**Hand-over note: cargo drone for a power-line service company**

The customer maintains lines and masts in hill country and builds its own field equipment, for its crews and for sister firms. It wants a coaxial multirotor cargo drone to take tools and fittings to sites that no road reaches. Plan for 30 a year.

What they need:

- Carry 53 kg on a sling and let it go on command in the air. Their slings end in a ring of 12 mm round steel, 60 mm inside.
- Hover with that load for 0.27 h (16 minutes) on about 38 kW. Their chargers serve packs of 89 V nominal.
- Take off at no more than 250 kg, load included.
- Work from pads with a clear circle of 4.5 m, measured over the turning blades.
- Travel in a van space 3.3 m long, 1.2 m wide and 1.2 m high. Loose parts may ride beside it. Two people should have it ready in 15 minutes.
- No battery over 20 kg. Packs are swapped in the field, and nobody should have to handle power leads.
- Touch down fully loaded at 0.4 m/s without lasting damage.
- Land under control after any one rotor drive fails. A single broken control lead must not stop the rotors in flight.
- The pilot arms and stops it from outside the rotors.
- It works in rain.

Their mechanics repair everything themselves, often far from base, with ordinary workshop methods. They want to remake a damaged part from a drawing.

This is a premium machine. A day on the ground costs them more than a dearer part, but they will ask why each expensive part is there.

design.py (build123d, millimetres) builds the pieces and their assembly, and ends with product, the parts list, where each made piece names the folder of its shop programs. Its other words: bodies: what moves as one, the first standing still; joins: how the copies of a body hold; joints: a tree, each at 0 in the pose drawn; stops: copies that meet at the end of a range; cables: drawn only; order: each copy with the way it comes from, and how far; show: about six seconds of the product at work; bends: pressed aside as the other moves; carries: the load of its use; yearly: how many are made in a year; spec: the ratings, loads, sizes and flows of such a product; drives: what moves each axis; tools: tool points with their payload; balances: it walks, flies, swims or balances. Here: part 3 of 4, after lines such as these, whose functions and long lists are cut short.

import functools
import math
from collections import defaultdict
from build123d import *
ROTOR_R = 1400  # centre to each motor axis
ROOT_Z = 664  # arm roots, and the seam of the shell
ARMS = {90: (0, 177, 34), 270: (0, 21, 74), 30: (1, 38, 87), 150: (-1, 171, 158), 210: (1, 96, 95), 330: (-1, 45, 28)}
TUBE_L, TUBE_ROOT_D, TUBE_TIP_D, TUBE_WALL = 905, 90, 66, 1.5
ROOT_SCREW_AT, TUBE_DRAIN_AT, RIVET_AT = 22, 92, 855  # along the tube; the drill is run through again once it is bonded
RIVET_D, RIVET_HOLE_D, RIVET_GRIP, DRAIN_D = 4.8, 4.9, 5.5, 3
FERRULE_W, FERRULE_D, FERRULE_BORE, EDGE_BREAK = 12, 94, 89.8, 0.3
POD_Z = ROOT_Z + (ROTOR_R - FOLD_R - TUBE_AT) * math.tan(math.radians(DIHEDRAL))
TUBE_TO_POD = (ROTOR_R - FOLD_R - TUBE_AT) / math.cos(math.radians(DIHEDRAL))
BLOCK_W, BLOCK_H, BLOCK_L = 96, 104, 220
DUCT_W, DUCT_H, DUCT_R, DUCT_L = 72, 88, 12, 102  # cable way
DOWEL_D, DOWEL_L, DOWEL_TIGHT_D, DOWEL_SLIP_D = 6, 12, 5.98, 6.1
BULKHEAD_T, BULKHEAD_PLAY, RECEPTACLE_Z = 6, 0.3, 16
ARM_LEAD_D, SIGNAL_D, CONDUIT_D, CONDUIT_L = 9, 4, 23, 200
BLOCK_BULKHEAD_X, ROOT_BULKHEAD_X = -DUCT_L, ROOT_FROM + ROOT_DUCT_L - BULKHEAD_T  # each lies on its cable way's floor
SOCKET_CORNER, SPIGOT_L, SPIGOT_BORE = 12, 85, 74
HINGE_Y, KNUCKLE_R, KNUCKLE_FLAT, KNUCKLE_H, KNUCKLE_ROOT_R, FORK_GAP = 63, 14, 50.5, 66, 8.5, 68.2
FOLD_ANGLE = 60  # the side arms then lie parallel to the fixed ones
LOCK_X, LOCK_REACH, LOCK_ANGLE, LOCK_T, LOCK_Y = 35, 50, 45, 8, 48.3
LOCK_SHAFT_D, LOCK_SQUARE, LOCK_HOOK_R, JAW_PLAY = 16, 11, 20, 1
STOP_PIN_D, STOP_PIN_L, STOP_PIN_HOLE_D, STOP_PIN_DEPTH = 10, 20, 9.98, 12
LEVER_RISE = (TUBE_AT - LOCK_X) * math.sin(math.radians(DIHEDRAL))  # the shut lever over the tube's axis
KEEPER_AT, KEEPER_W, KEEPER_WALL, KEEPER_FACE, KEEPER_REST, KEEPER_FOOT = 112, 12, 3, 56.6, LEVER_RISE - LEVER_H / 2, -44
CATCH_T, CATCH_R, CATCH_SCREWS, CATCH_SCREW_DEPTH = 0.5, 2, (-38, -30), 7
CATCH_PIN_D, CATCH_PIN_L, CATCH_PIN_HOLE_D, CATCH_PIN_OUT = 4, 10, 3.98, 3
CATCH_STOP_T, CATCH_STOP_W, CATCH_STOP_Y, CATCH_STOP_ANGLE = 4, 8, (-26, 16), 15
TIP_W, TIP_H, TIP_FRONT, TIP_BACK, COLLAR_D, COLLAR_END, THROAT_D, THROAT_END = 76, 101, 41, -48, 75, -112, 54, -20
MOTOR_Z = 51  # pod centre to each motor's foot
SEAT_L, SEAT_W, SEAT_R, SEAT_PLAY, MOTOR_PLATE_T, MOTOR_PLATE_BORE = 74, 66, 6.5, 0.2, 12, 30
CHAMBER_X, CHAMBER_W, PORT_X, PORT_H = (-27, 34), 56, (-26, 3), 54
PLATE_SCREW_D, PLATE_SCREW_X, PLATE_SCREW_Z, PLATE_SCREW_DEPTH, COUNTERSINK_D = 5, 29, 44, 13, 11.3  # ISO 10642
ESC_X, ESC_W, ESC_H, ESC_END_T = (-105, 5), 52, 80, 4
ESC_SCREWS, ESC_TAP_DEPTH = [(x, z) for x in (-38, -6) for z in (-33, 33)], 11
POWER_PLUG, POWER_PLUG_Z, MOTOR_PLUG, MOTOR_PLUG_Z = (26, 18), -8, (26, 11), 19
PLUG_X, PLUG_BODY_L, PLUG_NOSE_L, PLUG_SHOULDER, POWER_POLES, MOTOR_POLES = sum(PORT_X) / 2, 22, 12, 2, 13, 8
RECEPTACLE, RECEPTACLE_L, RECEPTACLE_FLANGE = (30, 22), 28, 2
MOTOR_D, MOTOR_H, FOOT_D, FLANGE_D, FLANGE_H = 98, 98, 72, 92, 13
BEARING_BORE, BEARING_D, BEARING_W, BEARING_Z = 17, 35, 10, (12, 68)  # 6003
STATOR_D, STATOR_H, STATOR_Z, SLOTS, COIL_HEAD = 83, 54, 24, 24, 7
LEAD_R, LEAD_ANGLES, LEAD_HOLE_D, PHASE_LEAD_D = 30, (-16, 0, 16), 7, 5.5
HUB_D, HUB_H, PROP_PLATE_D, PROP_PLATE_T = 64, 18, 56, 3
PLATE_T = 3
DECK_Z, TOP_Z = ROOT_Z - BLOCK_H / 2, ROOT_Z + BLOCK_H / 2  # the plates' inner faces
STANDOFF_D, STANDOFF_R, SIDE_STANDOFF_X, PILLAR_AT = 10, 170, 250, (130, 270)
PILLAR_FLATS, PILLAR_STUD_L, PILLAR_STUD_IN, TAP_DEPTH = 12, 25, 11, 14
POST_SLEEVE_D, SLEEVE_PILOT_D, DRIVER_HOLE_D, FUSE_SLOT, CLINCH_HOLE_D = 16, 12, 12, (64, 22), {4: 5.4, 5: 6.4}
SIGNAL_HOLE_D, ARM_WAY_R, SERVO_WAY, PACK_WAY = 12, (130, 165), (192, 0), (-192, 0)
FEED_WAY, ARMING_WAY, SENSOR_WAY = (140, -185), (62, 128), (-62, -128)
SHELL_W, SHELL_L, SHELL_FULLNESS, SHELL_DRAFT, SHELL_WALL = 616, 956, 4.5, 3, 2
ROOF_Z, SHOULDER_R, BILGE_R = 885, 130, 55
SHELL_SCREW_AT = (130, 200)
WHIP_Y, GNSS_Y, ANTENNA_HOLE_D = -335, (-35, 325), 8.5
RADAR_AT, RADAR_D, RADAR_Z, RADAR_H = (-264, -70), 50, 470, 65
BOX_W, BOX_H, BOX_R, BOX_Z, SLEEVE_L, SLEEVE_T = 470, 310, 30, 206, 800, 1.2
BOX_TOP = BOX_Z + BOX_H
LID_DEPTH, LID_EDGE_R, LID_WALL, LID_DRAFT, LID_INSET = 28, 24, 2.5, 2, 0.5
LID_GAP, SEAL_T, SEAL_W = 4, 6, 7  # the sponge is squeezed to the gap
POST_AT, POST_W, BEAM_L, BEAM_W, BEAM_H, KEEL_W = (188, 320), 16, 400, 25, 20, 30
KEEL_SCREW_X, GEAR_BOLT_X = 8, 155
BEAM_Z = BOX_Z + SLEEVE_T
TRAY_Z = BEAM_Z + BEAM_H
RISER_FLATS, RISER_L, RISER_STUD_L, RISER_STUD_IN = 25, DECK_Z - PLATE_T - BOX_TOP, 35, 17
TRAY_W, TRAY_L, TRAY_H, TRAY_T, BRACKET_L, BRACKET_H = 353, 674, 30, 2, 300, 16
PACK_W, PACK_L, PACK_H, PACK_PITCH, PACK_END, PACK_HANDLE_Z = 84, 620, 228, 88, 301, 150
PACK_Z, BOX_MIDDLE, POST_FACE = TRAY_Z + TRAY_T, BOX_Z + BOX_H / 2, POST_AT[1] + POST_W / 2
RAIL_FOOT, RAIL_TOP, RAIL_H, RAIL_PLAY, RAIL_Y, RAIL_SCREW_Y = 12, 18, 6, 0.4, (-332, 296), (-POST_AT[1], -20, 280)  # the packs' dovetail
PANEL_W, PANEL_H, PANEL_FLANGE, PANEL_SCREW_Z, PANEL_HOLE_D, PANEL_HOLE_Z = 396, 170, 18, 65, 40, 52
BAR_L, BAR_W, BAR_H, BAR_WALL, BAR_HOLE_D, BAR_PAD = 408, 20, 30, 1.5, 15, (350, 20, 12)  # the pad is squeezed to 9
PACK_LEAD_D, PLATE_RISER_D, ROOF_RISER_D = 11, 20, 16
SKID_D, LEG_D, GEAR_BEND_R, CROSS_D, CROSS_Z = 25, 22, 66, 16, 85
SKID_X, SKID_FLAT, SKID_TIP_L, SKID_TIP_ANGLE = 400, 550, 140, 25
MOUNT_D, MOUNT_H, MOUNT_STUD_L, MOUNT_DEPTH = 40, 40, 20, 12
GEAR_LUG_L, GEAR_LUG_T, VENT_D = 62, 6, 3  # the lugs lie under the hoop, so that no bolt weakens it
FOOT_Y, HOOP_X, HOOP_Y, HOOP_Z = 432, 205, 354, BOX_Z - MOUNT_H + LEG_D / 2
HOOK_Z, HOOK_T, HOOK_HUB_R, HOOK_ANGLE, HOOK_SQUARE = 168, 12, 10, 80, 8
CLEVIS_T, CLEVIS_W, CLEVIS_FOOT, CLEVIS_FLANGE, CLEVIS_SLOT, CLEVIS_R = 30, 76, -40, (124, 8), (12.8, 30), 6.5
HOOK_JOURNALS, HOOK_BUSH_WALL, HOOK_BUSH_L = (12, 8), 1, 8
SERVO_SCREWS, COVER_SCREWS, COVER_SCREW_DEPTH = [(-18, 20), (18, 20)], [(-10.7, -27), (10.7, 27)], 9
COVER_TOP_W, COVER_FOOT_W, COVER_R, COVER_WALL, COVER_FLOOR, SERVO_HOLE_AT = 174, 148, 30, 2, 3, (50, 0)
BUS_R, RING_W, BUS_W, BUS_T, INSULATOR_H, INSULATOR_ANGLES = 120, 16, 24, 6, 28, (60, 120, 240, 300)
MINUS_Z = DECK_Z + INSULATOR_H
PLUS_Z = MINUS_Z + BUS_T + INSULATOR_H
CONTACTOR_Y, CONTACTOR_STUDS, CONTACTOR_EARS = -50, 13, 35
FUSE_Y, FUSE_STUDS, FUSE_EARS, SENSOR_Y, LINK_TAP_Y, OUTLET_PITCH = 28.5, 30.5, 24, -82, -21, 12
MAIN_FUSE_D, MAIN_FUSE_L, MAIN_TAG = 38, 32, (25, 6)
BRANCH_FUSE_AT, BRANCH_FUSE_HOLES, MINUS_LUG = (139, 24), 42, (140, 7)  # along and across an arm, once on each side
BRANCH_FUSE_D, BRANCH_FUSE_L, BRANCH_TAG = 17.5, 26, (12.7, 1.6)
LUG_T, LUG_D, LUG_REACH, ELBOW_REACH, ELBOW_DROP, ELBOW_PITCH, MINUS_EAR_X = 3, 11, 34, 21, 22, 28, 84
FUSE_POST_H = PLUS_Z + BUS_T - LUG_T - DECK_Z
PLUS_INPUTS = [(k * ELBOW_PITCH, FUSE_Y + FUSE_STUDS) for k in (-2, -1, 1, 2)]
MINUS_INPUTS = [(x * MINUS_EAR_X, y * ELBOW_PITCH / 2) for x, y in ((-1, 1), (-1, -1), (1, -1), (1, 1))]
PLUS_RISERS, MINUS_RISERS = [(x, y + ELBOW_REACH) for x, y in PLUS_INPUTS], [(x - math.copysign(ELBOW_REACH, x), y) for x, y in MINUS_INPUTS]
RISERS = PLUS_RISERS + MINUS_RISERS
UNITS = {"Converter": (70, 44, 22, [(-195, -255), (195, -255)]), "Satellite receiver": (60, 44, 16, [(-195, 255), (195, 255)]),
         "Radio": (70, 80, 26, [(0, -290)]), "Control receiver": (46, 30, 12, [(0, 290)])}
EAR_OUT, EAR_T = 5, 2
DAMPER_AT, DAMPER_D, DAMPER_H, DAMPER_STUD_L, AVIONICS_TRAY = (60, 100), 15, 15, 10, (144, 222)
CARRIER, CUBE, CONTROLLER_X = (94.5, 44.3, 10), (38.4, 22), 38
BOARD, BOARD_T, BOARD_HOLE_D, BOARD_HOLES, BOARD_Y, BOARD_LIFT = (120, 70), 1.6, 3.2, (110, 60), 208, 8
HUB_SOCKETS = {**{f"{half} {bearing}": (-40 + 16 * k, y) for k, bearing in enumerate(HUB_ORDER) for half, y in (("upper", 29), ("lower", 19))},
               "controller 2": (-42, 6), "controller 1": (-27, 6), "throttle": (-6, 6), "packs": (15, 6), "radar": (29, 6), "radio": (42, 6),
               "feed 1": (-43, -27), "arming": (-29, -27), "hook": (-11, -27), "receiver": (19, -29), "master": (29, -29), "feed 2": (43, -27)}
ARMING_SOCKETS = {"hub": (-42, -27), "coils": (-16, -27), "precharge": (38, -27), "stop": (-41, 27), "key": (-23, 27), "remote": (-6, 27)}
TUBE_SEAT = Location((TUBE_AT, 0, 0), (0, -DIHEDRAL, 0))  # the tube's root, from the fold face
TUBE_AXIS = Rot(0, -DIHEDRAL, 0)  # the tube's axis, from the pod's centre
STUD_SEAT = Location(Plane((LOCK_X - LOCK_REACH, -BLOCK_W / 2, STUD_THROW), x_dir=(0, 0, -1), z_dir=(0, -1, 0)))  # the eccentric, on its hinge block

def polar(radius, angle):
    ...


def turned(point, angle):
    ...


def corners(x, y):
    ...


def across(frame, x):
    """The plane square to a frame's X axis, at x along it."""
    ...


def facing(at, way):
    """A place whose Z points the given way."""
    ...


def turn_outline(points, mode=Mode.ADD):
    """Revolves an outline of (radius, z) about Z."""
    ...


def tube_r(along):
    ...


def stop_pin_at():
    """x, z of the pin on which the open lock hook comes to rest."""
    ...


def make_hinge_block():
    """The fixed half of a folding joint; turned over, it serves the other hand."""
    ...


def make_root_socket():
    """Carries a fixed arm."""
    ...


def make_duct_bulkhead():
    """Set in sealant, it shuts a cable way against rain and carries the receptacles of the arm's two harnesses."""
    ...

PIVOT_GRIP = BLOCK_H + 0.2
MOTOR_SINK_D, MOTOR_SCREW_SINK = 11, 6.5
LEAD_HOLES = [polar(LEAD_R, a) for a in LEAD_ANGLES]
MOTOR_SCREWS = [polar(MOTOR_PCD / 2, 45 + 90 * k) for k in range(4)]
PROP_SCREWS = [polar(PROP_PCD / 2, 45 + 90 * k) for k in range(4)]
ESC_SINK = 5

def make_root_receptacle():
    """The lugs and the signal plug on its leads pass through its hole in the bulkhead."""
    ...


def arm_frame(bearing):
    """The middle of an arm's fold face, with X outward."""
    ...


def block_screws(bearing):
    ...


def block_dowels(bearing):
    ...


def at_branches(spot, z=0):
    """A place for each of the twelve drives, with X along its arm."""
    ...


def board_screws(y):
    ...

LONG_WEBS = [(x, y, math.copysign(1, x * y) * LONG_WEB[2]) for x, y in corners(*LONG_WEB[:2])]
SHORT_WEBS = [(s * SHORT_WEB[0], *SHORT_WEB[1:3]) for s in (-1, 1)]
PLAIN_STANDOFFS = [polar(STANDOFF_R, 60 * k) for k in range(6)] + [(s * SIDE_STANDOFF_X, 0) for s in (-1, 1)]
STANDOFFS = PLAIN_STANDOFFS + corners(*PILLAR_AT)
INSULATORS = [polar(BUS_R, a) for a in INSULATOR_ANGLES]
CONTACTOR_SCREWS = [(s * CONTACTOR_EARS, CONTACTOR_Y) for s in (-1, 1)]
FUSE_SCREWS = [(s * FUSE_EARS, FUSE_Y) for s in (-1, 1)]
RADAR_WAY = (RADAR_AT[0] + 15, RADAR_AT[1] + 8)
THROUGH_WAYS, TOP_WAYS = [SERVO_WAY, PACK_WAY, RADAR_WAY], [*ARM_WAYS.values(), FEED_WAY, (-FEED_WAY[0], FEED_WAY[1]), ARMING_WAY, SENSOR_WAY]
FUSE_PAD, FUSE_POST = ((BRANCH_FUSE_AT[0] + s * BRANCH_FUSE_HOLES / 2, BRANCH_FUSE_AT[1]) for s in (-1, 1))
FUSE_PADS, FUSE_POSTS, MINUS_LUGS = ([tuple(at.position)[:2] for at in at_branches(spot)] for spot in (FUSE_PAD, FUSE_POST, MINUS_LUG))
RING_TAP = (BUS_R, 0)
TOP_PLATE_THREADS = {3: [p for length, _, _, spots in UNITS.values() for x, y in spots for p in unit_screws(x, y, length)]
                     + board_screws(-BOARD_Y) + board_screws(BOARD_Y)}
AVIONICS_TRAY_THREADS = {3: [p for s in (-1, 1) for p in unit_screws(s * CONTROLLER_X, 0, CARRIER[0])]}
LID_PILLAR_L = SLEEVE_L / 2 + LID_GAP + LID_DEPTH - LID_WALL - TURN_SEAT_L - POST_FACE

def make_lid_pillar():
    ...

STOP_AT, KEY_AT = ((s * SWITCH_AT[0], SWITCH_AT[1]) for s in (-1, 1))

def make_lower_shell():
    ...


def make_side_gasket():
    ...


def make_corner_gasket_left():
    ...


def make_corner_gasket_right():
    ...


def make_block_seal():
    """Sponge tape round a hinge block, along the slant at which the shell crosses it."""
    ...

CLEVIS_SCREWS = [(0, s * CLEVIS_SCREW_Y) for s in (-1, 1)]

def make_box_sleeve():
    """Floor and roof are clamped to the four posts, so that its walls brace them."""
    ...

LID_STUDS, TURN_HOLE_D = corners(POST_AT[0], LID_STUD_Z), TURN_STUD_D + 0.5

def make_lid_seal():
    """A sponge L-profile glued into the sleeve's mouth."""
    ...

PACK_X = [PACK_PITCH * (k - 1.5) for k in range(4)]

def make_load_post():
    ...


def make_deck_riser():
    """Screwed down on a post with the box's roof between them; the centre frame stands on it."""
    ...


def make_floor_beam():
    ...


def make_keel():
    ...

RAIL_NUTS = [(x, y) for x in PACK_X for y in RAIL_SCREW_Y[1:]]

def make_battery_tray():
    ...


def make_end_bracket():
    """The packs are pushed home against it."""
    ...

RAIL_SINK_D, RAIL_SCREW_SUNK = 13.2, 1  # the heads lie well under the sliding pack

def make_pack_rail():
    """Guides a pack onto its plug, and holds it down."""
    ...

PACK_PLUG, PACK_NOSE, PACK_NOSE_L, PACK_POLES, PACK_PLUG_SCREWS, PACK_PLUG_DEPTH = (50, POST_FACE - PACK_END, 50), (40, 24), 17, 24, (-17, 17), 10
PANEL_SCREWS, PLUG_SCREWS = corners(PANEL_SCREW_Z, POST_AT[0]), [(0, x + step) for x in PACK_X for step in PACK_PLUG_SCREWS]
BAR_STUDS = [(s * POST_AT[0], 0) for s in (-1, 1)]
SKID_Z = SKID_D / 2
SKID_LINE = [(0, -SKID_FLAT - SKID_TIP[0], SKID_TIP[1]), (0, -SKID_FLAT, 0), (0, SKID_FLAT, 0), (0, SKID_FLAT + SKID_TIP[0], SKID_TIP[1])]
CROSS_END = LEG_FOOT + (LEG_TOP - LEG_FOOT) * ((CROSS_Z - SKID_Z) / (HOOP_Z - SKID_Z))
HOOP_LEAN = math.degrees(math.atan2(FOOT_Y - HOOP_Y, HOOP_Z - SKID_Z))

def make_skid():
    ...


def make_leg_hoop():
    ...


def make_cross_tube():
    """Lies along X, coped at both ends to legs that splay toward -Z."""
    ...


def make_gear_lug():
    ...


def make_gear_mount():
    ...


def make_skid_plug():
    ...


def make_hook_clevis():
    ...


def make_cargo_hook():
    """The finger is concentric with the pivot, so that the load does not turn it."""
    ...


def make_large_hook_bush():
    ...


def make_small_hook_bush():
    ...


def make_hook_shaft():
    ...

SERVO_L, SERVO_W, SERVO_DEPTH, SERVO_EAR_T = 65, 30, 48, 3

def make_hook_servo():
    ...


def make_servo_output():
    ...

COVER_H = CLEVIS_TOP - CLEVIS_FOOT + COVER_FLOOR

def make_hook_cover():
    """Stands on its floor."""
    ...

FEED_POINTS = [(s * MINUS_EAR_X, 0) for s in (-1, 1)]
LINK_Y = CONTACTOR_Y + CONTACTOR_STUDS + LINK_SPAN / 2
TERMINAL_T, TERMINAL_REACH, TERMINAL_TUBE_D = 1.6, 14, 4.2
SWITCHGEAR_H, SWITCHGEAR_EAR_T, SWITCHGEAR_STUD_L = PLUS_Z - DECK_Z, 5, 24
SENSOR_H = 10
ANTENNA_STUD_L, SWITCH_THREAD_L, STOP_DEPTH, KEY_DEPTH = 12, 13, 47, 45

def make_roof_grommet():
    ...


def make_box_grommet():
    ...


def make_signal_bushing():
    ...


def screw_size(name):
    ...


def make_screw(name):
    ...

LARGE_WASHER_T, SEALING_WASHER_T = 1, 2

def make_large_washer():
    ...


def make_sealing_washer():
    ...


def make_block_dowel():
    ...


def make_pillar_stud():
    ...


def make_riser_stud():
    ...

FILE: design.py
def make_tip_rivet():
    """As set, with the stump of its mandrel."""
    r, back = RIVET_D / 2, -RIVET_GRIP
    with BuildPart() as rivet:
        turn_outline([(0, back - 6.7), (2.2, back - 6.7), (2.6, back - 4.8), (3.5, back - 1.9), (3.1, back - 0.4), (r, back), (r, 0), (5.05, 0),
                      (5.05, 0.7), (3.2, 1.6), (1.5, 2), (1.5, 0.6), (0, 0.6)])
    return rivet.part


def clinch_nut(d, body):
    with BuildPart() as nut:
        turn_outline([(d / 2, -0.9), (CLINCH_HOLE_D[d] / 2, -0.9), (CLINCH_HOLE_D[d] / 2, 0), (body / 2, 0), (body / 2, 2), (d / 2, 2)])
    return nut.part


def make_clinch_nut():
    return clinch_nut(5, 8.7)


def make_small_clinch_nut():
    return clinch_nut(4, 7.9)


# ---------------------------------------------------------------- where each copy stands, and the order of assembly

places, bodies = defaultdict(list), defaultdict(list)
joins, joints, stops, drives, bends, cables, groups = [], [], [], [], [], [], []
X, Y, Z = Vector(1, 0, 0), Vector(0, 1, 0), Vector(0, 0, 1)
FLIP = Rot(180, 0, 0)
WORLD = Location()


def put(piece, at, body="frame"):
    places[piece].append(at)
    bodies[body].append(f"{piece}-{len(places[piece])}")
    return bodies[body][-1]


def point(frame, at):
    return [round(v, 3) for v in (frame * Pos(Vector(at))).position]


def direction(frame, way):
    return [round(v, 6) for v in (Location((0, 0, 0), frame.orientation) * Pos(Vector(way).normalized())).position]


def step(copies, frame, way, travel):
    return {"put": [copies] if isinstance(copies, str) else list(copies), "from": direction(frame, way), "travel": travel}


def group(name, first, *steps):
    """Builds something aside, on its first piece or unit."""
    groups.append({"group": name, "steps": [{"put": [first] if isinstance(first, str) else first}, *steps]})
    return "@" + name


def fit(piece, spots, body="frame", travel=20):
    """Puts copies down along their own Z."""
    return step([put(piece, at, body) for at in spots], spots[0], Z, travel)


def screw(piece, spots, body="frame"):
    return fit(piece, spots, body, screw_size(piece)[2] + 3)


def fasten(fitted, to, how):
    """Joins the copies of a step to one that is there, and returns the step."""
    joins.extend([copy, to, how] for copy in fitted["put"])
    return fitted


def level(spots, z, frame=WORLD, turn=WORLD):
    return [frame * Pos(x, y, z) * turn for x, y in spots]


def fit_pillars(piece, spots):
    """Each on a steel stud, which may pass through a plate into what lies under it."""
    return [fit("Pillar stud", [at * Pos(0, 0, PILLAR_STUD_IN) for at in spots], travel=PILLAR_STUD_L + 3), fit(piece, spots)]


def turn_studs(spots, seats):
    """Each is pushed into its seat and locked by a quarter turn."""
    return [fasten({**fit("Turn stud", [at], travel=15), "turn": {"at": point(at, (0, 0, 0)), "axis": direction(at, Z), "angle": 90}}, seat, "clamp")
            for at, seat in zip(spots, seats["put"])]


def build_motor(name, foot, body, spin):
    """One motor on its plate; the rotor is turned by spin."""
    rotor = foot * Rot(0, 0, spin)
    base, stator = put("Motor base", foot, body), put("Stator", foot, body)
    bell, magnets, shaft = (put(piece, rotor, name) for piece in ("Motor bell", "Magnet ring", "Motor shaft"))
    rings = [(put("Bearing outer", foot * Pos(0, 0, z), body), put("Bearing inner", foot * Pos(0, 0, z), name)) for z in BEARING_Z]
    joins.extend([[stator, base, "glue"], [magnets, bell, "glue"], [shaft, bell, "press"]])
    # Only the outer rings are tight. They are also set in retaining compound, which holds them when the base is hot
    joins.extend([outer, base, "press"] for outer, _ in rings)
    joints.append({"name": name, "type": "hinge", "on": body, "moves": name, "at": point(foot, (0, 0, STATOR_Z)), "axis": [0, 0, 1]})
    drives.append({"joint": name, "by": [stator, magnets], "rated": 14.8, "peak": 27, "speed": 15600, "brake": False})
    sleeves = [put("Lead sleeve", at, body) for at in level(LEAD_HOLES, -MOTOR_PLATE_T, foot)]
    joins.extend([sleeve, base, "press"] for sleeve in sleeves)
    bell_set = group(name + " bell", bell, step(magnets, foot, -Z, 74), step(shaft, foot, Z, 104))
    return group(name + " motor", base, step(rings[0], foot, -Z, 30), fit("Bearing spacer", [foot * Pos(0, 0, BEARING_Z[0] + BEARING_W)], name, 60),
                 step(rings[1], foot, Z, 20), step(stator, foot, Z, 74), step(bell_set, foot, Z, 94),
                 fit("Shaft nut", [rotor * Pos(0, 0, BEARING_Z[0]) * FLIP], name), step(put("Motor plate", foot, body), foot, -Z, 20),
                 screw("Motor screw", level(MOTOR_SCREWS, MOTOR_SCREW_SINK - MOTOR_PLATE_T, foot, FLIP), body), step(sleeves, foot, -Z, 30))


def fit_propeller(name, pod, way, azimuth, hand):
    hub = pod * Pos(0, 0, way * (MOTOR_Z + MOTOR_H + HUB_H / 2)) * Rot(0, 0, azimuth)
    outward = hub * (WORLD if way > 0 else FLIP)
    return [step(put(hand, hub, name), outward, Z, 30), fit("Propeller plate", [outward * Pos(0, 0, HUB_H / 2)], name),
            screw("Propeller screw", level(PROP_SCREWS, HUB_H / 2 + PROP_PLATE_T, outward), name)]


def rotor_name(way, bearing):
    return f"{'upper' if way > 0 else 'lower'} rotor {bearing}"


def pod_frame(bearing):
    return Rot(0, 0, bearing) * Pos(ROTOR_R, 0, POD_Z)


def build_pod(bearing, tube, body):
    """Tip block, two motors, two controllers and the light, on an arm tube. The plugs are drawn out of their port to go into a controller."""
    pod, axis = pod_frame(bearing), pod_frame(bearing) * TUBE_AXIS
    block = put("Tip block", pod, body)
    joins.append([block, tube, "glue"])
    rivets = [fit("Tip rivet", [axis * Pos(RIVET_AT - TUBE_TO_POD, 0, 0) * turn * Pos(0, 0, COLLAR_D / 2)], body) for turn in (WORLD, FLIP)]
    steps = [step(block, axis, X, 100), *rivets, fit("Tip light", [pod * facing((TIP_FRONT, 0, 0), X)], body)]
    halves = list(zip((1, -1), (pod, pod * FLIP), ARMS[bearing][1:]))
    for way, half, azimuth in halves:
        steps.append(step(build_motor(rotor_name(way, bearing), half * Pos(0, 0, MOTOR_Z), body, way * (azimuth - bearing)), half, Z, 30))
    for way, half, _ in halves:
        side = half * Pos(0, TIP_W / 2, 0)
        unit = [put("Speed controller", side, body), put("Controller fan plate", side, body)]
        plugs = [put(piece, side * Pos(PLUG_X, 0, z), body) for piece, z in (("Controller plug", POWER_PLUG_Z), ("Motor plug", MOTOR_PLUG_Z))]
        plugs = fasten(step(plugs, side, -Y, 20), unit[0], "press")
        steps += [screw("Motor plate screw", [side * facing((x, 0, z), Y) for x, z in corners(PLATE_SCREW_X, PLATE_SCREW_Z)], body),
                  step(group(rotor_name(way, bearing) + " controller", unit, plugs), side, Y, PLUG_BODY_L + 10),
                  screw("Controller screw", [side * facing((x, ESC_W - ESC_SINK, z), Y) for x, z in ESC_SCREWS], body)]
    return steps


def wind_tape(piece, at, on):
    return fasten({"put": [put(piece, at)], "in_place": "wound"}, on, "glue")


def fit_tube_screws(piece, seat, radius, body):
    return [screw(piece, [seat * Pos(ROOT_SCREW_AT, 0, 0) * turn * Pos(0, 0, radius)], body) for turn in (WORLD, FLIP)]


def build_fixed_arm(bearing, socket):
    seat = arm_frame(bearing) * TUBE_SEAT
    tube = put("Arm tube", seat)
    joins.append([tube, socket, "glue"])
    arm = group(f"arm {bearing}", tube, wind_tape("Tube seal", across(seat, 0).location, tube), *build_pod(bearing, tube, "frame"))
    return [step(arm, seat, X, SPIGOT_L + 20), *fit_tube_screws("Root screw", seat, tube_r(ROOT_SCREW_AT - 5), "frame")]


def blades_along_arm(bearing):
    """The turns that lay an arm's two propellers along it."""
    return {rotor_name(way, bearing): (bearing - azimuth + 90) % 180 - 90 for way, azimuth in zip((1, -1), ARMS[bearing][1:])}


def block_frame(bearing):
    return arm_frame(bearing) * (FLIP if ARMS[bearing][0] < 0 else WORLD)


def lock_nut(at):
    return [fit("Washer", [at]), fit("Lock nut", [at * Pos(0, 0, 1.6)])]


def build_folding_arm(bearing, block):
    side, root, body, lock = ARMS[bearing][0], arm_frame(bearing), f"arm {bearing}", f"lock {bearing}"
    seat, upright = root * TUBE_SEAT, Rot(90, 0, 0)
    socket = put("Arm socket left" if side > 0 else "Arm socket right", root, body)
    tube, ferrule = put("Arm tube", seat, body), put("Tube ferrule", across(seat, ROOT_SCREW_AT).location * Rot(0, 0, 90), body)
    band = seat * Location(Plane((KEEPER_AT, 0, 0), x_dir=side * Y, z_dir=side * X))
    keeper, catch = put("Lever keeper", band, body), put("Safety catch", band, body)
    hinge = root * Pos(0, side * HINGE_Y, 0)
    bushes = [fit("Pivot bush", [hinge * turn * Pos(0, 0, KNUCKLE_H / 2)], body) for turn in (WORLD, FLIP)]
    x, z = stop_pin_at()
    pin = fit("Stop pin", [root * facing((x, -side * (BLOCK_W / 2 - STOP_PIN_DEPTH), z), -side * Y)], body)
    axle, stop = root * Pos(LOCK_X, 0, 0), band * Pos(KEEPER_FACE + CATCH_T, 0, 0)
    catch_pin = fit("Catch pin", [band * facing((LOCK_Y + LOCK_T + CATCH_PIN_OUT - CATCH_PIN_L, LEVER_RISE, 0), X)], lock)
    shaft = put("Lock shaft", axle * TUBE_AXIS * upright, lock)
    lever = put("Lock lever", axle * Pos(0, side * (LOCK_Y + LOCK_T / 2), 0) * TUBE_AXIS * upright, lock)
    hook = put("Lock hook", axle * Pos(0, -side * (LOCK_Y + LOCK_T / 2), 0) * upright, lock)
    lever_end, hook_end = ([fit("Large washer", [end], lock), screw("Lock screw", [end * Pos(0, 0, 1)], lock)]
                           for end in (axle * facing((0, s * (LOCK_Y + LOCK_T), 0), s * Y) for s in (side, -side)))
    arm = group(body, socket, *bushes, pin, step(tube, seat, X, SPIGOT_L + 20), step(ferrule, seat, X, TUBE_L), step(keeper, seat, X, TUBE_L),
                *fit_tube_screws("Ferrule screw", seat, FERRULE_D / 2, body), step(shaft, root, Y, 120),
                step(group(f"lever {bearing}", lever, fasten(catch_pin, lever, "press")), root, side * Y, 20), *lever_end,
                step(catch, band, X, 20), step(put("Catch stop", stop, body), band, X, 20),
                screw("Catch screw", [stop * facing((CATCH_STOP_T, y, 0), X) for y in CATCH_SCREWS], body), *build_pod(bearing, tube, body))
    joins.extend([[tube, socket, "glue"], [ferrule, tube, "glue"], [keeper, tube, "glue"], *([s["put"][0], socket, "press"] for s in (*bushes, pin))])
    stud_seat = block_frame(bearing) * STUD_SEAT
    stud = fit("Lock eccentric", [stud_seat], travel=30)
    fixed_arm = (bearing + side * FOLD_ANGLE) % 360
    # The hook holds the arm open. Folded, it is strapped to its fixed neighbour for transport; that strap is not drawn
    joints.append({"name": f"fold {bearing}", "type": "hinge", "on": "frame", "moves": body, "at": point(hinge, (0, 0, 0)), "axis": [0, 0, side],
                   "range": [0, FOLD_ANGLE], "after": {lock: LOCK_ANGLE, **blades_along_arm(bearing), **blades_along_arm(fixed_arm)},
                   "holds_by": [hook, stud["put"][0]]})
    joints.append({"name": lock, "type": "hinge", "on": body, "moves": lock, "at": point(axle, (0, 0, 0)), "axis": direction(root, -Y),
                   "range": [0, LOCK_ANGLE], "holds_by": [catch, catch_pin["put"][0]]})
    stops.extend([{"joint": f"fold {bearing}", "at": 0, "between": [socket, block]}, {"joint": f"fold {bearing}", "at": FOLD_ANGLE, "between": [socket, block]},
                  {"joint": lock, "at": 0, "between": [lever, keeper]}, {"joint": lock, "at": LOCK_ANGLE, "between": [hook, pin["put"][0]]}])
    bends.append([catch, catch_pin["put"][0]])
    return [stud, *lock_nut(stud_seat * Pos(0, 0, (DUCT_W - BLOCK_W) / 2) * FLIP), step(arm, root, X, 80),
            fit("Fold pivot", [hinge * Pos(0, 0, BLOCK_H / 2)], travel=130), *lock_nut(hinge * FLIP * Pos(0, 0, PIVOT_GRIP - BLOCK_H / 2)),
            step(hook, root, -side * Y, 20), *hook_end]


def build_skid_frame():
    """TIG-welded in a jig, then painted."""
    turns = (WORLD, Rot(0, 0, 180))
    skids = [put("Skid", turn * Pos(SKID_X, 0, SKID_Z)) for turn in turns]
    hoops = []
    for k, turn in enumerate(turns):
        hoop, lean = put("Leg hoop", turn), turn * Pos(0, CROSS_END.Y, CROSS_Z) * Rot(HOOP_LEAN, 0, 0)
        cross = put("Cross tube", lean)
        lugs = step([put("Gear lug", turn * Pos(s * GEAR_BOLT_X, POST_AT[1], BOX_Z - MOUNT_H)) for s in (-1, 1)], WORLD, -Z, 20)
        joins.extend([copy, hoop, "weld"] for copy in (cross, *lugs["put"], *skids))
        hoops.append(group(f"hoop {k + 1}", hoop, step(cross, lean, -Z, 140), lugs))
    tips = [turn * Pos(SKID_X, 0, SKID_Z) * facing(SKID_LINE[a], Vector(SKID_LINE[a]) - Vector(SKID_LINE[b])) for turn in turns for a, b in ((0, 1), (3, 2))]
    plugs = [fit("Skid plug", [tip]) for tip in tips]
    joins.extend([plug["put"][0], skids[k // 2], "press"] for k, plug in enumerate(plugs))
    down_leg = (SKID_X - HOOP_X, 0, SKID_Z - HOOP_Z)
    return [{"put": hoops}, *(step(skid, turn, down_leg, 40) for skid, turn in zip(skids, turns)), *plugs]


HOOK_FRAME = Location(Plane((0, 0, HOOK_Z), x_dir=Y, z_dir=X))

def build_hook():
    clevis, at_servo = put("Hook clevis", HOOK_FRAME), HOOK_FRAME * Pos(0, 0, CLEVIS_T / 2)
    hook, shaft = (put(piece, HOOK_FRAME, "hook") for piece in ("Cargo hook", "Hook shaft"))
    servo = [put("Hook servo", at_servo), put("Servo output", at_servo, "hook")]
    joints.append({"name": "hook", "type": "hinge", "on": "frame", "moves": "hook", "at": [0, 0, HOOK_Z], "axis": [1, 0, 0], "range": [0, HOOK_ANGLE]})
    drives.append({"joint": "hook", "by": servo, "rated": 7, "peak": 15, "speed": 120, "brake": False})
    bushes = [fasten(fit(piece, [HOOK_FRAME * turn * Pos(0, 0, CLEVIS_T / 2 - HOOK_BUSH_L)]), clevis, "press")
              for piece, turn in (("Large hook bush", WORLD), ("Small hook bush", FLIP))]
    release = group("release", clevis, *bushes, step(hook, WORLD, -Z, 60), step(shaft, WORLD, X, 40), step(servo, WORLD, X, 20),
                    screw("Hook screw", level(SERVO_SCREWS, SERVO_EAR_T, at_servo)))
    return [step(release, WORLD, -Z, 20), screw("Clevis screw", level(CLEVIS_SCREWS, BOX_Z - CLEVIS_FLANGE[1], turn=FLIP)),
            step(put("Hook cover", Pos(0, 0, BOX_Z - COVER_H)), WORLD, -Z, 80), screw("Hook screw", level(COVER_SCREWS, BOX_Z - COVER_H, turn=FLIP))]


BOX_ENDS = [Location(Plane((0, s * POST_FACE, BOX_MIDDLE), x_dir=X, z_dir=s * Y)) for s in (-1, 1)]  # on the posts' outer faces
MOUTH_AT = SLEEVE_L / 2 - POST_FACE


def build_floor_frame():
    beams = [s for way in (-1, 1) for s in (
        step(put("Floor beam", Pos(0, way * POST_AT[1], BEAM_Z)), WORLD, way * Y, 20),
        screw("Keel screw", [facing((x, way * (POST_AT[1] + BEAM_W / 2), BEAM_Z + BEAM_H / 2), way * Y) for x in (-KEEL_SCREW_X, KEEL_SCREW_X)]))]
    tray = put("Battery tray", Pos(0, 0, TRAY_Z))
    tray = group("tray", tray, fasten(fit("Clinch nut", level(RAIL_NUTS, TRAY_Z, turn=FLIP)), tray, "press"))
    return group("floor frame", put("Keel", Pos(0, 0, BEAM_Z)), *beams, step(tray, WORLD, Z, 20), fit("Pack rail", level([(x, 0) for x in PACK_X], PACK_Z)),
                 screw("Rail screw", level([(x, y) for x in PACK_X for y in RAIL_SCREW_Y], PACK_Z + RAIL_H - RAIL_SCREW_SUNK)),
                 fit("End bracket", [Rot(0, 0, 90) * Pos(POST_AT[1], 0, PACK_Z)]), screw("Tray screw", level([(x, POST_AT[1]) for x in PACK_X], PACK_Z + TRAY_T)))


def build_box():
    sleeve, posts, mounts = put("Box sleeve", Pos(0, 0, BOX_Z)), corners(*POST_AT), corners(GEAR_BOLT_X, POST_AT[1])
    nuts = fasten(fit("Clinch nut", level(corners(*SHELL_SCREW_AT), BOX_TOP - SLEEVE_T, turn=FLIP)), sleeve, "press")
    grommets = [fasten(fit("Roof grommet", level(RISERS, BOX_TOP)), sleeve, "snap"),
                fasten(fit("Box grommet", [Pos(*SERVO_WAY, BOX_TOP), Pos(*PACK_WAY, BOX_TOP), Pos(*SERVO_HOLE_AT, BEAM_Z)]), sleeve, "snap")]
    box = group("box", sleeve, nuts, *grommets, step(build_floor_frame(), WORLD, -Y, SLEEVE_L),
                *(step([put("Load post", Pos(x, y, TRAY_Z)) for x, y in posts if s * y > 0], WORLD, s * Y, MOUTH_AT + 2 * POST_W) for s in (1, -1)),
                screw("Post bolt", level(posts, BOX_Z, turn=FLIP)), fit("Riser stud", level(posts, BOX_TOP + RISER_STUD_IN), travel=RISER_STUD_L + 3),
                fit("Deck riser", level(posts, BOX_TOP)), *build_hook(), step([put("Gear mount", at) for at in level(mounts, BOX_Z)], WORLD, -Z, 30))
    steps = [step(box, WORLD, Z, 150), screw("Gear bolt", level(mounts, BOX_Z - MOUNT_H - GEAR_LUG_T, turn=FLIP))]
    for end in BOX_ENDS:
        steps += [fasten(fit("Lid seal", [end * Pos(0, 0, MOUTH_AT)]), sleeve, "glue"), *fit_pillars("Lid pillar", level(LID_STUDS, 0, end))]
    return steps


def screw_cover(spots, piece, washer, thickness):
    """Screws through a plastic cover, each on a washer."""
    return [fit(washer, spots), screw(piece, [at * Pos(0, 0, thickness) for at in spots])]


def fit_lower_shell():
    seam = Pos(0, 0, ROOT_Z)
    shell = put("Lower shell", seam)
    gaskets = [put(piece, seam * turn) for piece in ("Side gasket", "Corner gasket left", "Corner gasket right") for turn in (WORLD, Rot(0, 0, 180))]
    joins.extend([gasket, shell, "glue"] for gasket in gaskets)
    steps = [step(shell, WORLD, Z, 120), *screw_cover(level(corners(*SHELL_SCREW_AT), BOX_TOP + SHELL_WALL), "Belly screw", "Large washer", LARGE_WASHER_T)]
    return steps, step(gaskets, WORLD, Z, 30)


def screwed(piece, spots, by="Terminal screw", thickness=LUG_T):
    return [fit(piece, spots), screw(by, [at * Pos(0, 0, thickness) for at in spots])]


def inward_on_minus(spots):
    return [Location((x, y, MINUS_Z + BUS_T), 180 if x > 0 else 0) for x, y in spots]


def fit_power(plate):
    """Rings, switchgear, fuses and the arms' lugs on the bottom plate."""
    under, on_minus, on_plus, on_post = DECK_Z - PLATE_T, MINUS_Z + BUS_T, PLUS_Z + BUS_T, DECK_Z + FUSE_POST_H
    contactor_studs = [(0, CONTACTOR_Y + s * CONTACTOR_STUDS) for s in (-1, 1)]
    fuse_studs = [(0, FUSE_Y + s * FUSE_STUDS) for s in (-1, 1)]
    return [fasten(fit("Clinch nut", level(CONTACTOR_SCREWS + FUSE_SCREWS, under, turn=FLIP)), plate, "press"),
            fasten(fit("Power bushing", level(RISERS, DECK_Z)), plate, "snap"), fasten(fit("Signal bushing", level(THROUGH_WAYS, DECK_Z)), plate, "snap"),
            fit("Contactor", [Pos(0, CONTACTOR_Y, DECK_Z)]), fit("Fuse holder", [Pos(0, FUSE_Y, DECK_Z)]),
            screw("Switchgear screw", level(CONTACTOR_SCREWS + FUSE_SCREWS, DECK_Z + SWITCHGEAR_EAR_T)),
            step([put("Bus insulator", at) for at in level(INSULATORS, MINUS_Z, turn=FLIP)], WORLD, Z, 20),
            screw("Terminal screw", level(INSULATORS, under, turn=FLIP)), fit("Minus busbar", [Pos(0, 0, MINUS_Z)], travel=60),
            *screwed("Arm lug", at_branches(MINUS_LUG, on_minus)), *screwed("Feed terminal", inward_on_minus(FEED_POINTS), "Feed screw", TERMINAL_T),
            step([put("Bus insulator", at) for at in level(INSULATORS, PLUS_Z, turn=FLIP)], WORLD, Z, 20),
            fit("Plus busbar", [Pos(0, 0, PLUS_Z)]), fit("Insulator nut", level(INSULATORS, on_plus)),
            step([put("Fuse post", at * FLIP) for at in at_branches(FUSE_POST, on_post)], WORLD, Z, 80), screw("Terminal screw", level(FUSE_POSTS, under, turn=FLIP)),
            fit("Arm lug", at_branches(FUSE_POST, on_post)), fit("Branch fuse", at_branches(BRANCH_FUSE_AT, on_plus)),
            screw("Terminal screw", level(FUSE_PADS, on_plus + BRANCH_TAG[1])), fit("Insulator nut", level(FUSE_POSTS, on_plus + BRANCH_TAG[1])),
            fit("Fuse link", [Pos(0, LINK_Y, PLUS_Z)], travel=30), fit("Input busbar", level(fuse_studs[1:], PLUS_Z), travel=30),
            fit("Main fuse", [Pos(0, FUSE_Y, on_plus)], travel=40), fit("Lock nut", level(contactor_studs, on_plus) + level(fuse_studs, on_plus + MAIN_TAG[1])),
            *screwed("Fused tap", [Pos(0, LINK_TAP_Y, on_plus), Location((*RING_TAP, on_plus), 90)], "Busbar screw", SENSOR_H),
            *screwed("Current sensor", [Pos(0, SENSOR_Y, on_plus)], "Busbar screw", SENSOR_H)]


def fit_battery_leads():
    """Once the deck stands on the box, each lead goes down through its bushing and grommet, bare contact first."""
    return [*screwed("Battery lug", inward_on_minus(MINUS_INPUTS)), *screwed("Battery lug", level(PLUS_INPUTS, PLUS_Z + BUS_T, turn=Rot(0, 0, 90)))]


DECK_TOP = TOP_Z + PLATE_T
AVIONICS_Z = DECK_TOP + DAMPER_H + PLATE_T
HUB_FRAME, ARMING_FRAME = (Pos(0, s * BOARD_Y, DECK_TOP + BOARD_LIFT) for s in (-1, 1))


def fit_avionics():
    steps = [fit(name, level(spots, DECK_TOP)) for name, (_, _, _, spots) in UNITS.items()]
    board_holes = board_screws(-BOARD_Y) + board_screws(BOARD_Y)
    return [*steps, screw("Avionics screw", level([p for p in TOP_PLATE_THREADS[3] if p not in board_holes], DECK_TOP + EAR_T)),
            fit("Board standoff", level(board_holes, DECK_TOP)), fit("Hub board", [HUB_FRAME]), fit("Arming board", [ARMING_FRAME]),
            screw("Avionics screw", level(board_holes, DECK_TOP + BOARD_LIFT + BOARD_T)),
            fit("Damper", level(corners(*DAMPER_AT), DECK_TOP)), fit("Avionics tray", [Pos(0, 0, DECK_TOP + DAMPER_H)]),
            fit("Damper nut", level(corners(*DAMPER_AT), AVIONICS_Z)),
            fit("Flight controller", level([(s * CONTROLLER_X, 0) for s in (-1, 1)], AVIONICS_Z)),
            screw("Avionics screw", level(AVIONICS_TRAY_THREADS[3], AVIONICS_Z + EAR_T))]


def bulkhead_x(bearing):
    return BLOCK_BULKHEAD_X if ARMS[bearing][0] else ROOT_BULKHEAD_X


def root_sockets(bearing):
    """The faces of an arm's two receptacles, the upper drive's first; Y points to the centre."""
    face = arm_frame(bearing) * Pos(bulkhead_x(bearing) + BULKHEAD_T + RECEPTACLE_FLANGE, 0, 0)
    return [face * turn * Pos(0, 0, RECEPTACLE_Z) * Rot(0, 0, 90) for turn in (WORLD, FLIP)]


def build_root(bearing):
    """An arm's block, with its dowels, its receptacles and, on a hinge block, the sponge on which the shell closes."""
    folds, root = ARMS[bearing][0], arm_frame(bearing)
    block = put("Hinge block" if folds else "Root socket", block_frame(bearing))
    dowels = fasten(fit("Block dowel", level(block_dowels(bearing), DECK_Z - PLATE_T + DOWEL_L, turn=FLIP)), block, "press")
    bulkhead = put("Duct bulkhead", across(root, bulkhead_x(bearing)).location)
    receptacles = fasten(step([put("Root receptacle", at) for at in root_sockets(bearing)], root, X, 40), bulkhead, "glue")
    joins.append([bulkhead, block, "glue"])
    tape = [wind_tape("Block seal", block_frame(bearing), block)] if folds else []
    bulkhead = step(group(f"bulkhead {bearing}", bulkhead, receptacles), root, X if folds else -X, DUCT_L + RECEPTACLE_L)
    return block, receptacles["put"], group(f"root {bearing}", block, *tape, dowels, bulkhead)


def plug_in(bearing, receptacles):
    """The arm is held just off its place, and the slack of its harnesses is drawn out of the tube."""
    plugs = [put("Controller plug", at) for at in root_sockets(bearing)]
    joins.extend([plug, receptacle, "press"] for plug, receptacle in zip(plugs, receptacles))
    return step(plugs, arm_frame(bearing), X, 130)


def build_centre():
    """The centre frame with its avionics, and then the arms."""
    under, all_block_screws = DECK_Z - PLATE_T, [p for bearing in ARMS for p in block_screws(bearing)]
    blocks, receptacles, roots = zip(*map(build_root, ARMS))
    bottom, top, radar = put("Bottom plate", Pos(0, 0, under)), put("Top plate", Pos(0, 0, TOP_Z)), Pos(*RADAR_AT, RADAR_Z)
    radar = group("radar", put("Radar altimeter", radar), *fit_pillars("Radar pillar", [radar * Pos(0, 0, RADAR_H)]))
    deck = group("deck", bottom, step(roots, WORLD, Z, 20), screw("Block screw", level(all_block_screws, under, turn=FLIP)),
                 fit("Frame standoff", level(STANDOFFS, DECK_Z)), screw("Standoff screw", level(STANDOFFS, under, turn=FLIP)), *fit_power(bottom),
                 step(radar, WORLD, -Z, 20), screw("Standoff screw", [Pos(*RADAR_AT, DECK_Z)]))
    lid = group("top", top, fasten(fit("Small clinch nut", level(corners(*DAMPER_AT), TOP_Z, turn=FLIP)), top, "press"),
                fasten(fit("Signal bushing", level(THROUGH_WAYS + TOP_WAYS, DECK_TOP)), top, "snap"))
    webs = [put(piece, Location((x, y, ROOT_Z), a) * Rot(90, 0, 0)) for piece, spots in (("Long web", LONG_WEBS), ("Short web", SHORT_WEBS)) for x, y, a in spots]
    steps = [step(deck, WORLD, Z, 220), *fit_battery_leads(), step(webs, WORLD, Z, 20), fit("Post sleeve", level(corners(*POST_AT), DECK_Z)),
             step(lid, WORLD, Z, 20), screw("Post screw", level(corners(*POST_AT), DECK_TOP)), screw("Block screw", level(all_block_screws, DECK_TOP)),
             screw("Standoff screw", level(PLAIN_STANDOFFS, DECK_TOP)), *fit_avionics(), *fit_pillars("Shell pillar", level(corners(*PILLAR_AT), DECK_TOP))]
    for bearing, block, sockets in zip(ARMS, blocks, receptacles):
        steps += [plug_in(bearing, sockets), *(build_folding_arm if ARMS[bearing][0] else build_fixed_arm)(bearing, block)]
    return steps


def fit_batteries():
    """To change the packs, the front lid and the bar come off, by six quarter turns, and each pack slides out level."""
    back, bar_seat = BOX_ENDS[1] * Rot(0, 0, 90), BOX_ENDS[0] * Pos(0, -PANEL_SCREW_Z, 0)
    plugs = [put("Battery plug", Pos(x, PACK_END, BOX_MIDDLE) * Rot(0, 0, 180)) for x in PACK_X]
    panel = group("plug panel", put("Plug panel", back), step(plugs, WORLD, -Y, 20), screw("Plug screw", level(PLUG_SCREWS, TRAY_T, back)))
    packs = [put("Battery pack", Pos(x, PACK_END, PACK_Z)) for x in PACK_X]
    joins.extend([plug, pack, "press"] for plug, pack in zip(plugs, packs))
    seats, bar = fit("Turn seat", level(BAR_STUDS, 0, bar_seat)), put("Pack bar", bar_seat)
    bar = group("pack bar", bar, fasten(step(put("Pack pad", bar_seat), bar_seat, -Z, 20), bar, "glue"))
    steps = [step(panel, WORLD, Y, 160), screw("Panel screw", level(PANEL_SCREWS, TRAY_T, back)), seats, step(packs, WORLD, -Y, SLEEVE_L),
             step(bar, WORLD, -Y, 120), *turn_studs(level(BAR_STUDS, BAR_W, bar_seat), seats)]
    for end in BOX_ENDS:
        seats, lid = fit("Turn seat", level(LID_STUDS, LID_PILLAR_L, end)), end * Pos(0, 0, MOUTH_AT + LID_GAP)
        steps += [seats, fit("Box lid", [lid], travel=40), *turn_studs(level(LID_STUDS, LID_DEPTH, lid), seats)]
    return steps


def fit_upper_shell():
    masts, ceiling = [(0, y) for y in GNSS_Y], ROOF_Z - SHELL_WALL
    top = group("canopy", put("Upper shell", Pos(0, 0, ROOT_Z)), fit("Whip antenna", [Pos(0, WHIP_Y, ROOF_Z)]), fit("Satellite antenna", level(masts, ROOF_Z)),
                fit("Antenna nut", level([(0, WHIP_Y), *masts], ceiling, turn=FLIP)), fit("Stop button", level([STOP_AT], ROOF_Z), travel=50),
                fit("Arming switch", level([KEY_AT], ROOF_Z), travel=50), fit("Switch nut", level([STOP_AT, KEY_AT], ceiling, turn=FLIP), travel=50),
                step([put("Stop contacts", Pos(*STOP_AT, ROOF_Z)), put("Key contacts", Pos(*KEY_AT, ROOF_Z))], WORLD, -Z, 20))
    return [step(top, WORLD, Z, 250), *screw_cover(level(corners(*PILLAR_AT), ROOF_Z), "Cover screw", "Sealing washer", SEALING_WASHER_T)]


def fit_propellers():
    """Neighbouring rotors turn against each other, and so do the two of a pair."""
    return [s for bearing in ARMS for way, azimuth in zip((1, -1), ARMS[bearing][1:]) for s in fit_propeller(
        rotor_name(way, bearing), pod_frame(bearing), way, azimuth - bearing, "Propeller CCW" if spin_of(way, bearing) > 0 else "Propeller CW")]


def spin_of(way, bearing):
    return -way * (-1) ** (bearing // 60)


order = [*build_skid_frame(), *build_box()]
belly, gaskets = fit_lower_shell()
order += [*belly, *build_centre(), gaskets, *fit_batteries(), *fit_upper_shell(), *fit_propellers()]


# ---------------------------------------------------------------- cables

def cable(d, colour, run, moving=None, fixed=0):
    """Lays a cable along straight runs with round bends. The first `fixed` corners lie on the frame, the rest on the moving body."""
    run, through = [Vector(p) for p in run], []
    ways = [(b - a).normalized() for a, b in zip(run, run[1:])]
    for k, corner in enumerate(run):
        before, after = ways[max(k - 1, 0)], ways[min(k, len(ways) - 1)]
        reach = 3.2 * d * math.tan(math.radians(before.get_angle(after)) / 2)
        ends = [(corner - before * reach, before), (corner + after * reach, after)] if reach > 2 else [(corner, before + after)]
        through += [[moving if moving and k >= fixed else "frame", point(WORLD, at), direction(WORLD, way)] for at, way in ends]
    cables.append({"d": d, "finish": colour + " rubber", "through": through})


def rise(end, height):
    """From a socket, given as its place and the way it faces, to a height over the top plate."""
    at, way = Vector(end[0]), end[1]
    foot = [at] if way.Z else [at, at + way * 20]
    return [*foot, Vector(foot[-1].X, foot[-1].Y, DECK_TOP + height)]


def hop(start, end, height):
    return [*rise(start, height), *rise(end, height)[::-1]]


def hub_socket(name):
    return point(HUB_FRAME, (*HUB_SOCKETS[name], BOARD_T + 6)), Z


def arming_socket(name):
    return point(ARMING_FRAME, (*ARMING_SOCKETS[name], BOARD_T + 6)), Z


def unit_socket(name, k, side, along=0):
    _, width, height, spots = UNITS[name]
    return (spots[k][0] + side * (width / 2 - 3), spots[k][1] + along, DECK_TOP + height / 2), side * X


def controller_socket(side, along, inward=False):
    way = -side if inward else side
    return (side * CONTROLLER_X + way * (CARRIER[1] / 2 - 3), along, AVIONICS_Z + CARRIER[2] / 2), way * X


def down_to(spot, z):
    return (*spot, z), Z


def wire_drive(bearing, s, lane):
    """From the rings and the hub board to a receptacle, on through the arm to the upper (1) or lower (-1) controller, and to its motor."""
    folds, socket = ARMS[bearing][0], root_sockets(bearing)[s < 0]
    body, turn, axis = f"arm {bearing}" if folds else "frame", WORLD if s > 0 else FLIP, pod_frame(bearing) * TUBE_AXIS
    ring, root, seat, half = Rot(0, 0, bearing), arm_frame(bearing) * turn, arm_frame(bearing) * TUBE_SEAT * turn, pod_frame(bearing) * turn
    plug_back = TIP_W / 2 - PLUG_BODY_L + 2

    def from_lug(r, across_arm, z):
        return [point(ring, (r + LUG_REACH + run, across_arm, z + LUG_D / 2)) for run in (0, 20)]

    def into_arm(y, z):
        """Out of the plug, and in a folding arm past the lock shaft."""
        way = [point(root, (-20, y, RECEPTACLE_Z + z)), point(root, (LOCK_X, y, (LOCK_SHAFT_D + CONDUIT_D) / 2 + 0.5 + z))] if folds else []
        return [*way, point(seat, (SPIGOT_L, y, RECEPTACLE_Z + z)), point(seat, (CONDUIT_L, y, RECEPTACLE_Z + z))]

    signal = [*hop(hub_socket(f"{'upper' if s > 0 else 'lower'} {bearing}"), down_to(turned((ARM_WAY_R[abs(folds)] + 2 * s, 0), bearing), ROOT_Z + 38), lane),
              point(ring, (230, 0, ROOT_Z + 38))]
    # Each core: its place in the plug and in the conduit, its angle round the tube, and its lane into the tip block
    for d, colour, start, (u, v), (y, z), angle, side in (
            (ARM_LEAD_D, "red", from_lug(FUSE_POST[0], s * FUSE_POST[1], DECK_Z + FUSE_POST_H), (POWER_POLES / 2, 0), (4.6, -2), 30, -20),
            (ARM_LEAD_D, "black", from_lug(MINUS_LUG[0], -s * MINUS_LUG[1], MINUS_Z + BUS_T), (-POWER_POLES / 2, 0), (-4.6, -2), 150, -11),
            (SIGNAL_D, "grey", signal, (0, 6), (0, 5), 90, 0)):
        cable(d, colour, [*start, point(socket, (u, RECEPTACLE_L + 20, v)), point(socket, (u, RECEPTACLE_L, v))])
        # Two loose turns in the tube give 80 mm for the 66 that a fold draws
        turns = [point(seat, (at, *polar(tube_r(at) - 10, angle + 60 * k))) for k, at in enumerate(range(CONDUIT_L + 50, 780, 42))]
        end = [point(axis * turn, (-80, 0.8 * side, POWER_PLUG_Z + v)), *(point(half, (PLUG_X + u, at, POWER_PLUG_Z + v)) for at in (side, plug_back))]
        cable(d, colour, [point(socket, (u, -PLUG_BODY_L, v)), *into_arm(y, z), *turns, *end], body, 2)
    if folds:
        cable(CONDUIT_D, "black", [point(socket, (0, -PLUG_BODY_L, 0)), *into_arm(0, 0)], body, 2)
    for k, ((x, y), colour) in enumerate(zip(LEAD_HOLES, ("blue", "yellow", "orange"))):
        pole = PLUG_X + (k - 1) * MOTOR_POLES
        run = [(pole, plug_back, MOTOR_PLUG_Z), (pole, y - 14, MOTOR_PLUG_Z + 2), (x, y, MOTOR_PLUG_Z), (x, y, MOTOR_Z + STATOR_Z - COIL_HEAD)]
        cable(PHASE_LEAD_D, colour, [point(half, p) for p in run], body)


def wire_arm(bearing, lane):
    pod, body, back = pod_frame(bearing), f"arm {bearing}" if ARMS[bearing][0] else "frame", TIP_W / 2 - PLUG_BODY_L
    for s in (1, -1):
        wire_drive(bearing, s, 60 + 9 * lane + 2.2 * s)
    cable(3, "grey", [point(pod, (PLUG_X + 6, s * back, s * (POWER_PLUG_Z + 7))) for s in (1, -1)], body)
    cable(3, "grey", [point(pod, p) for p in ((CHAMBER_X[1], 0, 0), (22, 0, 0), (PLUG_X + 11, 0, POWER_PLUG_Z + 6), (PLUG_X + 11, back, POWER_PLUG_Z + 6))], body)


def wire_packs():
    """The leads stay in the aircraft and run clear over the packs, the plus leads over the minus leads; the inner ones go round the other risers."""
    y, top, over = PACK_END + PACK_PLUG[1] / 2, BOX_MIDDLE + PACK_PLUG[2] / 2, PACK_Z + PACK_H
    for colour, side, risers, bar, lane in (("black", -1, MINUS_RISERS, MINUS_Z, 12), ("red", 1, PLUS_RISERS, PLUS_Z, 24)):
        for x, riser in zip(PACK_X, risers):
            pole, z = (x + side * PACK_POLES / 2, y), over + lane
            detour = [(math.copysign(30, x), 60, z)] if side < 0 and abs(x) < PACK_PITCH else []
            cable(PACK_LEAD_D, colour, [(*pole, top), (*pole, z), *detour, (*riser, z), (*riser, bar + BUS_T - ELBOW_DROP)])
    cable(SIGNAL_D, "grey", [*hop(hub_socket("packs"), down_to(PACK_WAY, over + 38), 56), (PACK_X[0], y, over + 38), (PACK_X[0], y, top)])
    for x in PACK_X[:-1]:
        cable(SIGNAL_D, "grey", [(x + PACK_PLUG[0] / 2, y, BOX_MIDDLE), (x + PACK_PITCH - PACK_PLUG[0] / 2, y, BOX_MIDDLE)])


def wire_avionics():
    inside, on_bar, on_tap = TOP_Z - 13, PLUS_Z + BUS_T, PLUS_Z + BUS_T + SENSOR_H
    for k, s in enumerate((-1, 1)):
        outlet, x, z = (s * 1.5 * OUTLET_PITCH, LINK_TAP_Y), MINUS_EAR_X - TERMINAL_REACH, MINUS_Z + BUS_T + TERMINAL_TUBE_D / 2
        feeds = (("red", -2, [(*outlet, on_tap), (*outlet, inside)]), ("black", 2, [(s * x, 0, z), (s * (x - 22), 0, z), (s * (x - 22), 0, inside)]))
        for colour, shift, start in feeds:
            way = (s * (FEED_WAY[0] + shift), FEED_WAY[1])
            cable(3, colour, [*start, *hop(down_to(way, start[-1][2]), unit_socket("Converter", k, -s, 18 + 2 * shift), 40)])
        cable(5, "black", hop(unit_socket("Converter", k, -s, -10), hub_socket(f"feed {k + 1}"), 50))
        cable(3, "black", hop(unit_socket("Converter", k, -s, -20), controller_socket(s, -22), 64))
        cable(4, "white", hop(controller_socket(s, -30), hub_socket(f"controller {k + 1}"), 116 + 5 * k))
        cable(4, "white", hop(controller_socket(s, 30), unit_socket("Satellite receiver", k, -s, -20), 54))
        cable(4, "black", [*rise(unit_socket("Satellite receiver", k, -s, -12), 130), (0, GNSS_Y[k], DECK_TOP + 130), (0, GNSS_Y[k], ROOF_Z - ANTENNA_STUD_L)])
        cable(3, "white", hop(unit_socket("Control receiver", 0, s, 12), controller_socket(s, 10), 62))
    cable(4, "white", [controller_socket(s, 0, inward=True)[0] for s in (-1, 1)])
    cable(5, "white", hop(controller_socket(-1, -37), hub_socket("throttle"), 54))
    cable(3, "white", hop(unit_socket("Satellite receiver", 0, 1, 0), unit_socket("Satellite receiver", 1, -1, 0), 30))
    cable(3, "black", [*rise(unit_socket("Radio", 0, 1, -15), 100), (0, WHIP_Y, DECK_TOP + 100), (0, WHIP_Y, ROOF_Z - ANTENNA_STUD_L)])
    cable(4, "white", hop(unit_socket("Radio", 0, 1, 15), hub_socket("radio"), 56))
    cable(3, "white", hop(unit_socket("Control receiver", 0, 1, -8), hub_socket("receiver"), 126))
    cable(4, "yellow", hop(unit_socket("Control receiver", 0, -1, -8), arming_socket("remote"), 44))
    cable(4, "white", hop(hub_socket("arming"), arming_socket("hub"), 112))
    for name, at, depth in (("stop", STOP_AT, STOP_DEPTH), ("key", KEY_AT, KEY_DEPTH)):
        cable(4, "yellow", [*rise(arming_socket(name), 72), (*at, DECK_TOP + 72), (*at, ROOF_Z - depth)])
    cable(3, "yellow", hop(hub_socket("master"), down_to((KEY_AT[0], KEY_AT[1] - 10), ROOF_Z - KEY_DEPTH), 80))
    ends = ((4, "coils", polar(2, 210), (20, CONTACTOR_Y), PLUS_Z - 4), (3, "precharge", polar(2.5, 330), (OUTLET_PITCH - 3, LINK_TAP_Y), on_tap),
            (3, "precharge", polar(2.5, 90), (BUS_R, 1.5 * OUTLET_PITCH), on_tap))
    for d, name, (dx, dy), end, z in ends:
        cable(d, "red", [*hop(arming_socket(name), down_to((ARMING_WAY[0] + dx, ARMING_WAY[1] + dy), inside), 45), (*end, inside), (*end, z)])
    to_sensor = [(x, SENSOR_Y, on_bar + 5) for x in (-BUS_W - 10, -BUS_W / 2 - 5)]
    cable(3, "white", [*hop(controller_socket(-1, -10), down_to(SENSOR_WAY, inside - 6), 48), *to_sensor])
    cable(4, "grey", hop(hub_socket("radar"), down_to(RADAR_WAY, RADAR_Z + RADAR_H), 50))
    under_tray = BEAM_Z + 16
    cable(4, "grey", [*hop(hub_socket("hook"), down_to(SERVO_WAY, under_tray), 52), (*SERVO_HOLE_AT, under_tray), (*SERVO_HOLE_AT, HOOK_Z + SERVO_W / 2)])


for lane, bearing in enumerate(ARMS):
    wire_arm(bearing, lane)
wire_packs()
wire_avionics()

if __name__ == "__main__":
    def copies(piece, shape):
        return [at * shape for at in places[piece]]

    assembly = Compound(children=[
        *copies("Skid", make_skid()),  # Skid
        *copies("Leg hoop", make_leg_hoop()),  # Leg hoop
        *copies("Cross tube", make_cross_tube()),  # Cross tube
        *copies("Gear lug", make_gear_lug()),  # Gear lug
        *copies("Skid plug", make_skid_plug()),  # Skid plug
        *copies("Box sleeve", make_box_sleeve()),  # Box sleeve
        *copies("Clinch nut", make_clinch_nut()),  # Clinch nut
        *copies("Floor beam", make_floor_beam()),  # Floor beam
        *copies("Keel screw", make_screw("Keel screw")),  # Keel screw
        *copies("Keel", make_keel()),  # Keel
        *copies("Battery tray", make_battery_tray()),  # Battery tray
        *copies("Pack rail", make_pack_rail()),  # Pack rail
        *copies("Rail screw", make_screw("Rail screw")),  # Rail screw
        *copies("End bracket", make_end_bracket()),  # End bracket
        *copies("Tray screw", make_screw("Tray screw")),  # Tray screw
        *copies("Load post", make_load_post()),  # Load post
        *copies("Post bolt", make_screw("Post bolt")),  # Post bolt
        *copies("Riser stud", make_riser_stud()),  # Riser stud
        *copies("Deck riser", make_deck_riser()),  # Deck riser
        *copies("Hook clevis", make_hook_clevis()),  # Hook clevis
        *copies("Large hook bush", make_large_hook_bush()),  # Large hook bush
        *copies("Small hook bush", make_small_hook_bush()),  # Small hook bush
        *copies("Cargo hook", make_cargo_hook()),  # Cargo hook
        *copies("Hook shaft", make_hook_shaft()),  # Hook shaft
        *copies("Hook servo", make_hook_servo()),  # Hook servo
        *copies("Servo output", make_servo_output()),  # Servo output
        *copies("Hook screw", make_screw("Hook screw")),  # Hook screw
        *copies("Clevis screw", make_screw("Clevis screw")),  # Clevis screw
        *copies("Hook cover", make_hook_cover()),  # Hook cover
        *copies("Gear mount", make_gear_mount()),  # Gear mount
        *copies("Gear bolt", make_screw("Gear bolt")),  # Gear bolt
        *copies("Lid seal", make_lid_seal()),  # Lid seal
        *copies("Pillar stud", make_pillar_stud()),  # Pillar stud
        *copies("Lid pillar", make_lid_pillar()),  # Lid pillar
        *copies("Lower shell", make_lower_shell()),  # Lower shell
        *copies("Side gasket", make_side_gasket()),  # Side gasket
        *copies("Corner gasket left", make_corner_gasket_left()),  # Corner gasket left
        *copies("Corner gasket right", make_corner_gasket_right()),  # Corner gasket right
        *copies("Large washer", make_large_washer()),  # Large washer
        *copies("Belly screw", make_screw("Belly screw")),  # Belly screw
        *copies("Cover screw", make_screw("Cover screw")),  # Cover screw
        *copies("Sealing washer", make_sealing_washer()),  # Sealing washer
        *copies("Roof grommet", make_roof_grommet()),  # Roof grommet
        *copies("Box grommet", make_box_grommet()),  # Box grommet
        *copies("Signal bushing", make_signal_bushing()),  # Signal bushing
        *copies("Root socket", make_root_socket()),  # Root socket
        *copies("Hinge block", make_hinge_block()),  # Hinge block
        *copies("Block dowel", make_block_dowel()),  # Block dowel
        *copies("Duct bulkhead", make_duct_bulkhead()),  # Duct bulkhead
        *copies("Root receptacle", make_root_receptacle()),  # Root receptacle
        *copies("Block seal", make_block_seal()),  # Block seal
